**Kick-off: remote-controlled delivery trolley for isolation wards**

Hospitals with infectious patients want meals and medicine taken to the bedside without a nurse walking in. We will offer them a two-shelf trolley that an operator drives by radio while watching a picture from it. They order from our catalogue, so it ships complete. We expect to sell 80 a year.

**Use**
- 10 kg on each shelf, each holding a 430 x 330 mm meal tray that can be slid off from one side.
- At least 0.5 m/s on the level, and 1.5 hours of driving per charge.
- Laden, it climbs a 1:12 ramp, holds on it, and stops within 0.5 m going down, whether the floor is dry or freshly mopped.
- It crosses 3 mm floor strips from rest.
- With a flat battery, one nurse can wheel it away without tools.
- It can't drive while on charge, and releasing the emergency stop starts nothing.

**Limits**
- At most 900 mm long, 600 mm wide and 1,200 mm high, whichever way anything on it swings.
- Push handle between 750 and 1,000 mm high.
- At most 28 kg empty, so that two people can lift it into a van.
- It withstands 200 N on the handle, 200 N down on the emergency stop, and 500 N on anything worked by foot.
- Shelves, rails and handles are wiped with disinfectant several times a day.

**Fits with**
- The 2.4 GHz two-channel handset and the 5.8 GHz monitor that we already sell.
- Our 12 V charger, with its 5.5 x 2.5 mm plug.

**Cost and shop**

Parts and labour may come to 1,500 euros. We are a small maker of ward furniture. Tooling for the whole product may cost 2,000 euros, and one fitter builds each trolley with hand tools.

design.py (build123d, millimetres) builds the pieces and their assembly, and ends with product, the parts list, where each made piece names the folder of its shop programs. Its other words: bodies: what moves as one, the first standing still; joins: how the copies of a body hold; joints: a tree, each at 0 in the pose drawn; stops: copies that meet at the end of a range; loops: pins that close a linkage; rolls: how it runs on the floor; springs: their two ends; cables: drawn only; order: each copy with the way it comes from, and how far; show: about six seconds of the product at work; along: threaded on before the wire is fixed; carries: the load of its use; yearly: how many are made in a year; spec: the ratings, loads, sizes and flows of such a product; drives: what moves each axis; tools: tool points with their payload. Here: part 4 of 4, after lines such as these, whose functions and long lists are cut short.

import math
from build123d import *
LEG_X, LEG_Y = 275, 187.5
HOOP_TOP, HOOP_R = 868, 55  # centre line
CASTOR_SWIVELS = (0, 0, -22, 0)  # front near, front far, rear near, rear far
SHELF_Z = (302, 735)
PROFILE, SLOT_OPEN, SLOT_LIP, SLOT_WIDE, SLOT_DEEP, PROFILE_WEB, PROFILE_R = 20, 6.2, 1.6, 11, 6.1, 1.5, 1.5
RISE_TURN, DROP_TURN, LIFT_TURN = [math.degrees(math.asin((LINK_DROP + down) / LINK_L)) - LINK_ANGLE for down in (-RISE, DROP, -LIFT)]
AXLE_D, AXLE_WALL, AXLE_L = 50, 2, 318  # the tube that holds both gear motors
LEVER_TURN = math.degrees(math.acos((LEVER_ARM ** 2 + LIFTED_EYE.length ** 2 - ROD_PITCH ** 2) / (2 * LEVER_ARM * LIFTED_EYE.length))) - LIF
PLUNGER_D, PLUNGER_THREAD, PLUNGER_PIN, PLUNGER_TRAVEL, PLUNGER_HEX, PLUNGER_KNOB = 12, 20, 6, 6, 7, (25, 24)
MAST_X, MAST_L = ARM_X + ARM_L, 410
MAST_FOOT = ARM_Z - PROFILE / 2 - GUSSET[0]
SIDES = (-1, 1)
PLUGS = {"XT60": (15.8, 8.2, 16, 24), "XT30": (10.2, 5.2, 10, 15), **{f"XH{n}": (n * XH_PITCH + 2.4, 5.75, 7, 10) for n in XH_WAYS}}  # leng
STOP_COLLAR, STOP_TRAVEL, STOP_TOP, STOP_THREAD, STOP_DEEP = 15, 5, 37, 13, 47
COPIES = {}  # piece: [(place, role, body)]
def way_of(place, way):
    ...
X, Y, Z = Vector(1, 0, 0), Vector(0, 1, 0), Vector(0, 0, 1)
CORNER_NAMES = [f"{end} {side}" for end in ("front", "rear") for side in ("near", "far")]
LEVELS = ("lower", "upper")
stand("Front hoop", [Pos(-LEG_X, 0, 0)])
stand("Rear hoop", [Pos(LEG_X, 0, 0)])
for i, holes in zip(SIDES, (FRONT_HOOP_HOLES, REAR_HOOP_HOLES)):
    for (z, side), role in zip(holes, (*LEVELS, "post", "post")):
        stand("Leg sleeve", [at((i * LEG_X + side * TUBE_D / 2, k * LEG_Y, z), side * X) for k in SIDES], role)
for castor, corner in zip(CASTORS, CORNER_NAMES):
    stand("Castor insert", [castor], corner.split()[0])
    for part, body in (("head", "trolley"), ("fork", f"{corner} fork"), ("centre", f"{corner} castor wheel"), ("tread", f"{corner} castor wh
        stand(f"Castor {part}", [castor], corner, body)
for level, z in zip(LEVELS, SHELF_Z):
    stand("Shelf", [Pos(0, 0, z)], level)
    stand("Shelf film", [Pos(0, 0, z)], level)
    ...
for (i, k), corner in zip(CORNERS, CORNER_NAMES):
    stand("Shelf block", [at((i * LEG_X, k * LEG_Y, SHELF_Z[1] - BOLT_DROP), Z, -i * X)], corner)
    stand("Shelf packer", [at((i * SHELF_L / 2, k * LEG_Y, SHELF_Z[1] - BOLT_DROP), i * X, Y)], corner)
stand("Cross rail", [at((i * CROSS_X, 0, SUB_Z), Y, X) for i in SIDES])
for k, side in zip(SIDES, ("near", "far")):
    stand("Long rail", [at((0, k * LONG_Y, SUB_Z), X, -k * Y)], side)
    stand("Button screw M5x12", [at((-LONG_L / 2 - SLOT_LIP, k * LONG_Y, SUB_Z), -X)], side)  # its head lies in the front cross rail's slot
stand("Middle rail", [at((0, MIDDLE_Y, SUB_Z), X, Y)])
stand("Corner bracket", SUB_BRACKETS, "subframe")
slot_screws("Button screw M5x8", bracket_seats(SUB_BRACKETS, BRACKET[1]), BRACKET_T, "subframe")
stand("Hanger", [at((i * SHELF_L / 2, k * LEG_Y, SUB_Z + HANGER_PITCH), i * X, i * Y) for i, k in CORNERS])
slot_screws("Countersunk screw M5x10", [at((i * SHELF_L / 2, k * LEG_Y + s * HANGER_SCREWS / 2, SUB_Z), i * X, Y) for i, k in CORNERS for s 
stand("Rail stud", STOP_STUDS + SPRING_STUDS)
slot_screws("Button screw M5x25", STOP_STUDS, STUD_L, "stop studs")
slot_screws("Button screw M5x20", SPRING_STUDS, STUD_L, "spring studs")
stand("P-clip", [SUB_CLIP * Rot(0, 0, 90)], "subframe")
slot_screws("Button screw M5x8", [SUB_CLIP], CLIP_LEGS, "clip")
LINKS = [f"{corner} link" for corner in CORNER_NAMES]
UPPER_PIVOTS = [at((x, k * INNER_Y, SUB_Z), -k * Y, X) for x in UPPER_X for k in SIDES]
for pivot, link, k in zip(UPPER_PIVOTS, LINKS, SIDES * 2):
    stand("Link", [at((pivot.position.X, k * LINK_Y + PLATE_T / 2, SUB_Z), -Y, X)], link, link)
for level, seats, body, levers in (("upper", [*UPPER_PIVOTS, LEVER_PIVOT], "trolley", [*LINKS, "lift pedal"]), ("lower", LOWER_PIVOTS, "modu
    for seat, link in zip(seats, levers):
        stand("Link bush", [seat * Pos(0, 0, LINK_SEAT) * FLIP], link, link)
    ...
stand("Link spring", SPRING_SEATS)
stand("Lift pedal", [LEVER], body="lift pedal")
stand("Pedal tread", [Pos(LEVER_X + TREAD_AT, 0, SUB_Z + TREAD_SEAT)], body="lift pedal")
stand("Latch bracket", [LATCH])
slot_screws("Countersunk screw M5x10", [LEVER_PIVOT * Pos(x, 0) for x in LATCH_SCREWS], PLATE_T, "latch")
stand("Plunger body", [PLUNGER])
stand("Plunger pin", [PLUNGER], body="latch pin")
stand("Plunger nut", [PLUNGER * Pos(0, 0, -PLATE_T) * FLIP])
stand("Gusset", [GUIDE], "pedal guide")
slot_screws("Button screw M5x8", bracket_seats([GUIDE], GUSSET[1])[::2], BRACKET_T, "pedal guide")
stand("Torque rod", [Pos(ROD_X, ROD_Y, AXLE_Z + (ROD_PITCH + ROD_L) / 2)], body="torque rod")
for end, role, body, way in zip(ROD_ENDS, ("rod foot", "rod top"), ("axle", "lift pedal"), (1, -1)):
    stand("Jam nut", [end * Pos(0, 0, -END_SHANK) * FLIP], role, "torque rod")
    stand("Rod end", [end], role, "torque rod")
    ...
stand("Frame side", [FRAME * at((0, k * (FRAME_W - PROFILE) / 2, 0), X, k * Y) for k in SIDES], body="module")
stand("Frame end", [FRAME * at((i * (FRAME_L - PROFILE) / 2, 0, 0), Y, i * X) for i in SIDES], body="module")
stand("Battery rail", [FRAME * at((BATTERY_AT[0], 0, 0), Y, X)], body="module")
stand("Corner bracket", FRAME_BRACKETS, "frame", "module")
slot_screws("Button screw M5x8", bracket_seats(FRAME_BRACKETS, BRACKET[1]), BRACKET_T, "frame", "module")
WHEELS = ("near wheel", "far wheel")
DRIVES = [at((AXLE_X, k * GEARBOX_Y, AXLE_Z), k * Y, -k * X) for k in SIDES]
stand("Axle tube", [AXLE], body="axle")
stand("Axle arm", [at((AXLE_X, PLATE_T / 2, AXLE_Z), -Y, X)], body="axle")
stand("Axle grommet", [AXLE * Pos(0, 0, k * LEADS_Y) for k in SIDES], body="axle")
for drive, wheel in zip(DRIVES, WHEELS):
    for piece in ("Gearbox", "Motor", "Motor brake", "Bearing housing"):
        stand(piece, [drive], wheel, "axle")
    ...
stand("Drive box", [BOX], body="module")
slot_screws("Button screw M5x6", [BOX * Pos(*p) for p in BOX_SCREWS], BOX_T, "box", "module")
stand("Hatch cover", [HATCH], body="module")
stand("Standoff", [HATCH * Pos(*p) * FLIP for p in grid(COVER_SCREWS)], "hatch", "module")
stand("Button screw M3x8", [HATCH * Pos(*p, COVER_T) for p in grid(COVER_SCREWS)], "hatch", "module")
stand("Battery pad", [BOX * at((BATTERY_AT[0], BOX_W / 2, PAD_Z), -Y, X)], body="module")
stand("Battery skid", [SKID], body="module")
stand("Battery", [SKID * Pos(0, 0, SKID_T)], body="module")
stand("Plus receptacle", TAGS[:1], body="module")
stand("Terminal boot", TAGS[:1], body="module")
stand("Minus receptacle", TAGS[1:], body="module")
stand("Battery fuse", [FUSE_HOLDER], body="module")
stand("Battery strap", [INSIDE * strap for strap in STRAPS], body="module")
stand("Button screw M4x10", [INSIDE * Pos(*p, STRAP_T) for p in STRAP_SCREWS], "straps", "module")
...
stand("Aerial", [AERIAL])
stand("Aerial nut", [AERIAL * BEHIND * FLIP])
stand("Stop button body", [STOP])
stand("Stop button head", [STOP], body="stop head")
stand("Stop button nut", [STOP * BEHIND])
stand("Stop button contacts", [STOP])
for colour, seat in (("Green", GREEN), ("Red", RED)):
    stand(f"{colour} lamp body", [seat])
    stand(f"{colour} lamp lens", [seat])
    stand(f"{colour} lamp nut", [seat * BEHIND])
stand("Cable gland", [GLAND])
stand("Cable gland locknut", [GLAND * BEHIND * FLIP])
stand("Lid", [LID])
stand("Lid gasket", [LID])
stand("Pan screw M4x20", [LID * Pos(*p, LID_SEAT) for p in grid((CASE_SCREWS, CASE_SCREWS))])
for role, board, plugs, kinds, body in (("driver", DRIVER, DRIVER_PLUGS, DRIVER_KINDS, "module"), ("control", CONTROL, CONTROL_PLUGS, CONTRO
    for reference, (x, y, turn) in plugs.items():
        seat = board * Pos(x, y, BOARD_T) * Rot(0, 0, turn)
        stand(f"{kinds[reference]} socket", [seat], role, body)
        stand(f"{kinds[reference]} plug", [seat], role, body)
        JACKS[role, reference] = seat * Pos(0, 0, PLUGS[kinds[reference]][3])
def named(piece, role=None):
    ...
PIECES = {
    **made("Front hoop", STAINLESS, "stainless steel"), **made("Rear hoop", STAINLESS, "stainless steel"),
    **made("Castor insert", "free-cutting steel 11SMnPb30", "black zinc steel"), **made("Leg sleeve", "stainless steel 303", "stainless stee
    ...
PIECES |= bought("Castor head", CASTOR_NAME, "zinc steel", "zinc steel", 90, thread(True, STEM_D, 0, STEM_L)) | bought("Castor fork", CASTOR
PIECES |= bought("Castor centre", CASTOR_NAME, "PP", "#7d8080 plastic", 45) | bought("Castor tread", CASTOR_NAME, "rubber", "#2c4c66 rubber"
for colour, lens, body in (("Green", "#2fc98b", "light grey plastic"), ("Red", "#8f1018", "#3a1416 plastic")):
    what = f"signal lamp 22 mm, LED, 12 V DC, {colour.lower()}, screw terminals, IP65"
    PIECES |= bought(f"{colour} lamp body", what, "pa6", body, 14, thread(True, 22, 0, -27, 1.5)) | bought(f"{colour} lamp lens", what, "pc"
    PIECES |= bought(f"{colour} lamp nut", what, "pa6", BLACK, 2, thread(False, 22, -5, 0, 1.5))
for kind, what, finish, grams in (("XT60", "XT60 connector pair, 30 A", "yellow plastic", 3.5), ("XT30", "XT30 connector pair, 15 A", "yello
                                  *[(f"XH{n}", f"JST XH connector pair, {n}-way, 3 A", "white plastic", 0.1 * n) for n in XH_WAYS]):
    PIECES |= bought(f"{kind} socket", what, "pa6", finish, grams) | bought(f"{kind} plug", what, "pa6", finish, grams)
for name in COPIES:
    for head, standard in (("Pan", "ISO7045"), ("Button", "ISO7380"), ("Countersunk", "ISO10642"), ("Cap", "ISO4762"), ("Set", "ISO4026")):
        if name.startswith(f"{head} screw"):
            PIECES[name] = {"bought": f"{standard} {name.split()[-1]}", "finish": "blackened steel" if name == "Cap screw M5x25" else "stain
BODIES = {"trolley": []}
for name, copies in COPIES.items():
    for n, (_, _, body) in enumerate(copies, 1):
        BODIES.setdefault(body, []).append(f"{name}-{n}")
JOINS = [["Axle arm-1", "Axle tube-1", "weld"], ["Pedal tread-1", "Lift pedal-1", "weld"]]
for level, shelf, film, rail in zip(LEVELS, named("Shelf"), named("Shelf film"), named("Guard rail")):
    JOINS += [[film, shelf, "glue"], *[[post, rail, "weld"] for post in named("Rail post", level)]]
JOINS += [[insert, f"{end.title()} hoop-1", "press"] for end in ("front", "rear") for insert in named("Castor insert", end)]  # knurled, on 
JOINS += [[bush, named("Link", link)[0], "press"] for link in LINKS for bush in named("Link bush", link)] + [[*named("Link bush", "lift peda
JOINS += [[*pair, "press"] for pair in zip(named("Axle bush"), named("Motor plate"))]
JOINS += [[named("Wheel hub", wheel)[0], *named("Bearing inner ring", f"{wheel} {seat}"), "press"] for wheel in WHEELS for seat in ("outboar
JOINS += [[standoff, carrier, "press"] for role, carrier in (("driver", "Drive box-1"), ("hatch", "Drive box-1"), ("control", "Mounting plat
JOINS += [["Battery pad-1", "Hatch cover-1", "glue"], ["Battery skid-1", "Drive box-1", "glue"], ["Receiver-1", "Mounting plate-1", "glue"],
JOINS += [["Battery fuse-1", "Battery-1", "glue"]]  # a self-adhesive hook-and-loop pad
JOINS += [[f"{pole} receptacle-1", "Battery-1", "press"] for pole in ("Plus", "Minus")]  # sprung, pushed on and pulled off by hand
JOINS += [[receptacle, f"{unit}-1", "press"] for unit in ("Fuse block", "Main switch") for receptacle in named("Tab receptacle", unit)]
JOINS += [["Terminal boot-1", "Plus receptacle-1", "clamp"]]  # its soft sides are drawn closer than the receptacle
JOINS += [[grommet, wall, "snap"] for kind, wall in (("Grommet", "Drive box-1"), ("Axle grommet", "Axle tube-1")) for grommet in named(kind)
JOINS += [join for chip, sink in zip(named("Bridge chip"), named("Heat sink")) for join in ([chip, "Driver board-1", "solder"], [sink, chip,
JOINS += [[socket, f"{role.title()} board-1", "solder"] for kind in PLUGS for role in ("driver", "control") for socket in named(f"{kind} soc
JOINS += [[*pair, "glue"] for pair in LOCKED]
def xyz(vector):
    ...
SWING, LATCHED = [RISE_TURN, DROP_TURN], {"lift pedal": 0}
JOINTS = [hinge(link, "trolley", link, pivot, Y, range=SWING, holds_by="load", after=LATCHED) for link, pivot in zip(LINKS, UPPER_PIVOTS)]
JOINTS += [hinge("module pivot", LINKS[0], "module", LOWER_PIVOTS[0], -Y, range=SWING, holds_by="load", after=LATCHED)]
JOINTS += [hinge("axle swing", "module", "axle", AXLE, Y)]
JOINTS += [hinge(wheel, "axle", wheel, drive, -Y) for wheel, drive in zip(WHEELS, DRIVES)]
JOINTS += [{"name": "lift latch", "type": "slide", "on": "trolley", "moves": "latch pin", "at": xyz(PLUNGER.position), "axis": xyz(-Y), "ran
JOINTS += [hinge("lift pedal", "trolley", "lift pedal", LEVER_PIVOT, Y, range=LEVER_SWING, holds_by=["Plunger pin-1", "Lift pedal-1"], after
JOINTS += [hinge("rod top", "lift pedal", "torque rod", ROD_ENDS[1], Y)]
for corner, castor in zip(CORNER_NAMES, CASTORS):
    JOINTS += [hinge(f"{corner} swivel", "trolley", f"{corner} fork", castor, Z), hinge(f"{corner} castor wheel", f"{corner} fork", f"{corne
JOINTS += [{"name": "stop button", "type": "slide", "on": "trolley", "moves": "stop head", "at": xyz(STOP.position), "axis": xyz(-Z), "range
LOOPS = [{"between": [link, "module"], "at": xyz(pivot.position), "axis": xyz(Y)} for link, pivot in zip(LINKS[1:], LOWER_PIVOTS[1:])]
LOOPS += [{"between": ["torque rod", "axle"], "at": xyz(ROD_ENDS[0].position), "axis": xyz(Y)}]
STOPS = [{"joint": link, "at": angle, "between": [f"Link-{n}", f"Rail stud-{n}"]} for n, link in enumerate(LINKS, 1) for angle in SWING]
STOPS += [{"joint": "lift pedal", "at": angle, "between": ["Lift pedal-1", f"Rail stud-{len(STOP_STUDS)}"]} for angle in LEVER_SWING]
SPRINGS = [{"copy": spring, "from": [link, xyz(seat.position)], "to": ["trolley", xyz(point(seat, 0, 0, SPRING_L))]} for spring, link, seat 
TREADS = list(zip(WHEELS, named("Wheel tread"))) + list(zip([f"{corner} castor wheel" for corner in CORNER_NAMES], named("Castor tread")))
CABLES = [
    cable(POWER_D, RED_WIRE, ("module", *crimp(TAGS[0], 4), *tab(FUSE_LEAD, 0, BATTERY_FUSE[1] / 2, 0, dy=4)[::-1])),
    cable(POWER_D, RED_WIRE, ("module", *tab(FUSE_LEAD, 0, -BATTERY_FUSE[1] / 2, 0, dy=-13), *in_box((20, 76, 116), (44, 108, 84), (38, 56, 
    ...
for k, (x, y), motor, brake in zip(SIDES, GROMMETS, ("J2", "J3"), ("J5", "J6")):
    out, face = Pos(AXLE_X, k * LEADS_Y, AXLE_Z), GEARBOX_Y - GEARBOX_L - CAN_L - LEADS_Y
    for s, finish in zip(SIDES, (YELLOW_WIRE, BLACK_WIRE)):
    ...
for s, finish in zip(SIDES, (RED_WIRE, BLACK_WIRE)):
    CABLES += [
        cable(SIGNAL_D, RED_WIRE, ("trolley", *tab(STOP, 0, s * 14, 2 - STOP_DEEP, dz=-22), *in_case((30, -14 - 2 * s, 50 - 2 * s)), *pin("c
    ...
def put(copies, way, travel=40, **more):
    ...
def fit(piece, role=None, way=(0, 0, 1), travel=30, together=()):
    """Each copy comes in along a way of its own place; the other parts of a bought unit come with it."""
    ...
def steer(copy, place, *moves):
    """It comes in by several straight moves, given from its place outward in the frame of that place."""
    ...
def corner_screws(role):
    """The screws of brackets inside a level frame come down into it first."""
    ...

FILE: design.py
def nuts(role):
    """Hammer nuts drop into their slots and turn a quarter."""
    return [step for n, (place, its, _) in enumerate(COPIES["Hammer nut"], 1) if its == role
            for step in put([f"Hammer nut-{n}"], way_of(place, Z), 8, turn={"at": xyz(place.position), "axis": xyz(way_of(place, Z)), "angle": 90})]


def slot_nuts(role):
    """Slot nuts slide in from the masts' top ends, the lower ones first."""
    return [step for n, (place, its, _) in sorted(enumerate(COPIES["Slot nut"], 1), key=lambda copy: copy[1][0].position.Z) if its == role
            for step in put([f"Slot nut-{n}"], Z, MAST_FOOT + MAST_L + PROFILE - round(place.position.Z))]


def group(name, first, *steps):
    return [{"group": name, "steps": [{"put": first}, *[step for some in steps for step in some]]}]


def plugs(role, part):
    return [step for kind in PLUGS for step in fit(f"{kind} {part}", role, travel=20)]


BACK, DIAGONAL = (0, 0, -1), (1, 0, 1)
ORDER = []
for level in LEVELS:
    ORDER += group(f"{level} guard", named("Guard rail", level), put(named("Rail post", level), -Z))
    ORDER += group(f"{level} shelf", named("Shelf", level), fit("Shelf film", level, travel=50), put([f"@{level} guard"], Z), fit("Button screw M4x10", level),
                   [{"put": [rail], "path": [xyz(-4 * k * Y), xyz(-40 * Z)]} for rail, k in zip(named("Tie rail", level), SIDES)])
for link in LINKS:
    ORDER += group(link, named("Link", link), fit("Link bush", link))
for end in ("front", "rear"):
    ORDER += group(f"{end} hoop", [f"{end.title()} hoop-1"], put(named("Castor insert", end), -Z, 50))
for corner in CORNER_NAMES:
    ORDER += group(f"{corner} block", named("Shelf block", corner), fit("Shelf packer", corner, BACK))
for side in ("near", "far"):
    ORDER += group(f"{side} long rail", named("Long rail", side), fit("Button screw M5x12", side))
# The bearings are pressed on by their inner rings, on the bench. The hub then slides into the housing and the coupling by hand, and comes out the same way.
for wheel, drive in zip(WHEELS, DRIVES):
    outboard, inboard = [fit("Bearing inner ring", f"{wheel} {seat}", BACK, together=["Bearing outer ring"]) for seat in ("outboard", "inboard")]
    ORDER += group(f"{wheel} hub", named("Wheel hub", wheel), fit("Bearing cap", wheel, BACK), outboard, fit("Bearing spacer", wheel, BACK), inboard, fit("Circlip", wheel, BACK, 8))
    ORDER += group(f"{wheel} plate", named("Motor plate", wheel), fit("Axle bush", wheel))
    ORDER += group(f"{wheel} drive", [copy for piece in ("Gearbox", "Motor", "Motor brake", "Motor shaft") for copy in named(piece, wheel)], fit("Drive dog", wheel), fit("Set screw M4x6", wheel, travel=10),
                   fit("Coupling disc", wheel), fit("Bearing housing", wheel), put([f"@{wheel} hub"], way_of(drive, Z)), fit("Cap screw M4x50", wheel, travel=70), put([f"@{wheel} plate"], way_of(drive, -Z), 180))

ORDER += group("axle tube", ["Axle tube-1"], put(["Axle arm-1"], Y, AXLE_L / 2 + PROFILE))
ORDER += group("axle", ["@axle tube"], fit("Axle grommet", way=X, travel=15), *[put([f"@{wheel} drive"], way_of(drive, Z), 180) + fit("Button screw M4x10", wheel) for wheel, drive in zip(WHEELS, DRIVES)])
ORDER += group("torque rod", ["Torque rod-1"], fit("Jam nut", way=BACK), fit("Rod end", together=["Rod end ball"]))
ORDER += group("pedal blank", ["Lift pedal-1"], fit("Pedal tread"))
ORDER += group("lift pedal", ["@pedal blank"], fit("Link bush", "lift pedal"), fit("Washer", "rod top"), put(["@torque rod"], Y), fit("Button screw M5x25", "rod top"), fit("Lock nut M5", "rod top"))
ORDER += group("latch", ["Latch bracket-1"], fit("Plunger body", together=["Plunger pin"]), fit("Plunger nut", travel=22))
for role in ("driver", "control"):
    ORDER += group(f"{role} board", [f"{role.title()} board-1"], fit("Bridge chip", role), plugs(role, "socket"), fit("Heat sink", role))
ORDER += group("drive box", ["Drive box-1"], fit("Standoff", "driver", BACK), fit("Standoff", "hatch", BACK), put(["@driver board"], Z, 100), fit("Button screw M3x8", "driver"), plugs("driver", "plug"), fit("Grommet"), fit("Charge socket"), fit("Charge socket nut"), fit("Main switch", way=BACK), fit("Main switch nut"),
               fit("Clip spacer"), fit("P-clip", "box"), fit("Button screw M5x25", "box clip"), fit("Lock nut M5", "box clip"), fit("Ring terminal"), fit("Button screw M4x10", "bond"), fit("Lock nut M4", "bond"),
               fit("Fuse block", travel=100), fit("Button screw M4x10", "fuses"), fit("Lock nut M4", "fuses"), fit("Tab receptacle", way=(0, -1, 0), travel=10),
               fit("Battery skid", travel=100), fit("Battery strap", travel=100), fit("Button screw M4x10", "straps"), fit("Lock nut M4", "straps"))
ORDER += group("module", ["Frame end-1"], put(["Frame side-1"], -Y), put(["Frame side-2"], Y), put(["Frame end-2"], X), put(["Battery rail-1"], Z),
               nuts("frame"), fit("Corner bracket", "frame", DIAGONAL), corner_screws("frame"), nuts("motor plates"), nuts("motor dowels"), nuts("box"), nuts("lower"),
               put(["@axle"], -Z, 80), fit("Button screw M5x16"), fit("Button screw M5x10", "motor plates"),
               fit("Wheel centre", together=["Wheel tread"]), fit("Hub disc"), fit("Cap screw M5x25"),
               put(["@drive box"], Z), fit("Button screw M5x6"))
ORDER += group("battery", ["Battery-1"], fit("Plus receptacle", way=(0, -1, 0), travel=10), fit("Terminal boot", travel=10), fit("Minus receptacle", way=(0, -1, 0), travel=10), fit("Battery fuse"))
ORDER += group("hatch cover", ["Hatch cover-1"], fit("Battery pad"))
ORDER += group("mounting plate", ["Mounting plate-1"], fit("Standoff", "control", BACK), fit("Camera yoke"), fit("Button screw M3x4"), fit("Camera"), fit("Cap screw M2x4", travel=8),
               put(["@control board"], -X), fit("Button screw M3x8", "control"), fit("Receiver"), fit("Video transmitter"))
ORDER += group("post", ["Post plate-1"], put(named("Arm"), X), fit("Countersunk screw M5x16"), nuts("arms"), fit("Corner bracket", "arms", DIAGONAL), fit("Button screw M5x8", "arms", travel=12),
               put(named("Mast"), X), slot_nuts("masts"), nuts("gussets"), fit("Gusset", "post", DIAGONAL), fit("Button screw M5x8", "gussets", travel=12), fit("Button screw M5x8", "masts", travel=12),
               fit("P-clip", "post"), fit("Button screw M5x8", "post clip"),
               slot_nuts("case"), fit("Control box"), fit("Sealing washer", together=["Sealing washer rubber"]), fit("Button screw M5x10", "case"), put(["@mounting plate"], -X, 80), fit("Button screw M3x8", "chassis"),
               fit("Aerial"), fit("Aerial nut", travel=10), fit("Cable gland"), fit("Cable gland locknut", travel=10),
               *[fit(f"{colour} lamp body", travel=50, together=[f"{colour} lamp lens"]) + fit(f"{colour} lamp nut", way=BACK, travel=42) for colour in ("Red", "Green")],
               fit("Stop button body", together=["Stop button head"]), fit("Stop button nut", way=BACK, travel=14), put(["Stop button contacts-1"], -X, 50))
ORDER += [{"put": ["Cross rail-1"]}, *put(["@near long rail"], -Y), *put(["@far long rail"], Y), *put(["Cross rail-2"], X), *put(["Middle rail-1"], Z),
          *nuts("subframe"), *fit("Corner bracket", "subframe", DIAGONAL), *corner_screws("subframe"),
          *nuts("hangers"), *fit("Hanger"), *fit("Countersunk screw M5x10", "hangers"), *nuts("clip"), *fit("P-clip", "subframe"), *fit("Button screw M5x8", "clip"),
          *nuts("stop studs"), *nuts("spring studs"), *fit("Rail stud"), *fit("Button screw M5x25", "stop studs"), *fit("Button screw M5x20"), *nuts("upper"), *fit("Pivot spacer", "upper"),
          *[step for link, pivot in zip(LINKS, UPPER_PIVOTS) for step in put([f"@{link}"], way_of(pivot, Z))],
          # Once the pedal is on, it is turned down, which bares both of the latch's screws: the bracket is slid along its rail until the pin drops in freely, and they are tightened
          *nuts("latch"), *put(["@latch"], Y), *fit("Countersunk screw M5x10", "latch"),
          *put(["@lift pedal"], Y), *fit("Thrust washer", "upper"), *fit("Pivot pin", "upper"), *fit("Countersunk screw M5x30", "upper", travel=40),
          *nuts("pedal guide"), *fit("Gusset", "pedal guide", DIAGONAL), *fit("Button screw M5x8", "pedal guide"),  # slid up to a feeler gauge on the pedal's face, and tightened
          *put(["@module"], -Z, 160), *put(named("Pivot spacer", "lower"), -Z), *fit("Thrust washer", "lower"), *fit("Pivot pin", "lower"), *fit("Countersunk screw M5x30", "lower", travel=40),
          *put(named("Washer", "rod foot"), -Z), *fit("Button screw M5x25", "rod foot"), *fit("Lock nut M5", "rod foot"),  # the rod's length is set so that the arm lies level
          *put(named("Link spring"), Z),  # hooked in the ear, then stretched and hooked in the stud's groove
          *put(["@lower shelf"], Z, 60), *put(["@front hoop"], -X), *put(["@rear hoop"], X), *fit("Leg sleeve", "lower"), *fit("Leg cap", "lower", (1, 0, 0)), *fit("Large washer", "lower"), *fit("Button screw M5x50", "lower", travel=60),
          *put(["@upper shelf"], Z, 200), *[step for place, corner, _ in COPIES["Shelf block"] for step in steer(f"@{corner} block", place, (0, 0, -40), (30, 0, 0), (0, 60, 0))],
          *fit("Leg sleeve", "upper"), *fit("Leg cap", "upper", (1, 0, 0)), *fit("Large washer", "upper"), *fit("Button screw M5x50", "upper", travel=60),
          *fit("Castor head", way=BACK, together=[f"Castor {part}" for part in ("fork", "centre", "tread")]),
          *fit("Leg sleeve", "post"), *put(["@post"], X, 60), *fit("Hex bolt M5x55", travel=60), *fit("Lock nut M5", "post", travel=40),
          *plugs("control", "plug"), *fit("Lid", together=["Lid gasket"]), *fit("Pan screw M4x20", travel=40),
          # The battery slides in last, as it does in service: its leads are pushed on while its terminals still stand outside the hatch
          *put(["@battery"], Y, 240), *put(["@hatch cover"], Y, 80), *fit("Button screw M3x8", "hatch")]

SHELF_LOAD = 10  # kg on each shelf
WHEEL_PEAK, WHEEL_SHOCK = 3.3, 8  # N m at the bridges' limit of 6.8 A, and when a wheel strikes a sill
HAND, FOOT = 200, 500  # N

product = {
    "name": "Remote-controlled hospital delivery trolley",
    "yearly": 80,
    "pieces": PIECES,
    "bodies": BODIES,
    "joins": JOINS,
    "joints": JOINTS,
    "loops": LOOPS,
    "stops": STOPS,
    "springs": SPRINGS,
    "rolls": {"along": xyz(-X), "wheels": [list(pair) for pair in TREADS]},
    "drives": [{"joint": wheel, "by": [*named("Gearbox", wheel), *named("Motor shaft", wheel)], "rated": 2.7, "peak": WHEEL_PEAK, "speed": 630, "brake": True} for wheel in WHEELS],
    "tools": [{"on": shelf, "at": [0, 0, z], "payload_kg": SHELF_LOAD} for shelf, z in zip(named("Shelf"), SHELF_Z)],
    "carries": [{"on": [shelf], "newtons": 9.81 * SHELF_LOAD} for shelf in named("Shelf")],
    "cables": CABLES,
    "order": ORDER,
    "show": [
        {"move": {f"{corner} swivel": -swivel for corner, swivel in zip(CORNER_NAMES, CASTOR_SWIVELS)}, "seconds": 0.3},
        {"move": {"roll": 500}, "seconds": 1.8},
        {"move": {LINKS[0]: RISE_TURN, **LATCHED}, "seconds": 0.5},
        {"move": {LINKS[0]: 0, **LATCHED}, "seconds": 0.5},
        {"move": {f"{corner} swivel": 180 - swivel for corner, swivel in zip(CORNER_NAMES, CASTOR_SWIVELS)}, "seconds": 0.8},
        {"move": {"roll": 0}, "seconds": 1.8},
        {"move": {"stop button": STOP_TRAVEL}, "seconds": 0.4},
        {"move": {"lift latch": PLUNGER_TRAVEL}, "seconds": 0.2},
        {"move": {"lift pedal": LEVER_TURN, LINKS[0]: LIFT_TURN}, "seconds": 0.6},
        {"move": {"lift latch": 0}, "seconds": 0.2},
    ],
    "spec": {
        "grams": 21000, "volts": 12, "watts": 55, "run_hours": 1.5,
        "loads": [{"on": "Rear hoop-1", "newtons": HAND, "way": xyz(-X), "at": [LEG_X, 0, HOOP_TOP]},
                  {"on": "Control box-1", "newtons": HAND, "way": xyz(-Z), "at": xyz(STOP.position)},
                  {"joint": "lift pedal", "newtons": FOOT},
                  *[{"joint": wheel, "newton_metres": WHEEL_SHOCK} for wheel in WHEELS]],
    },
}
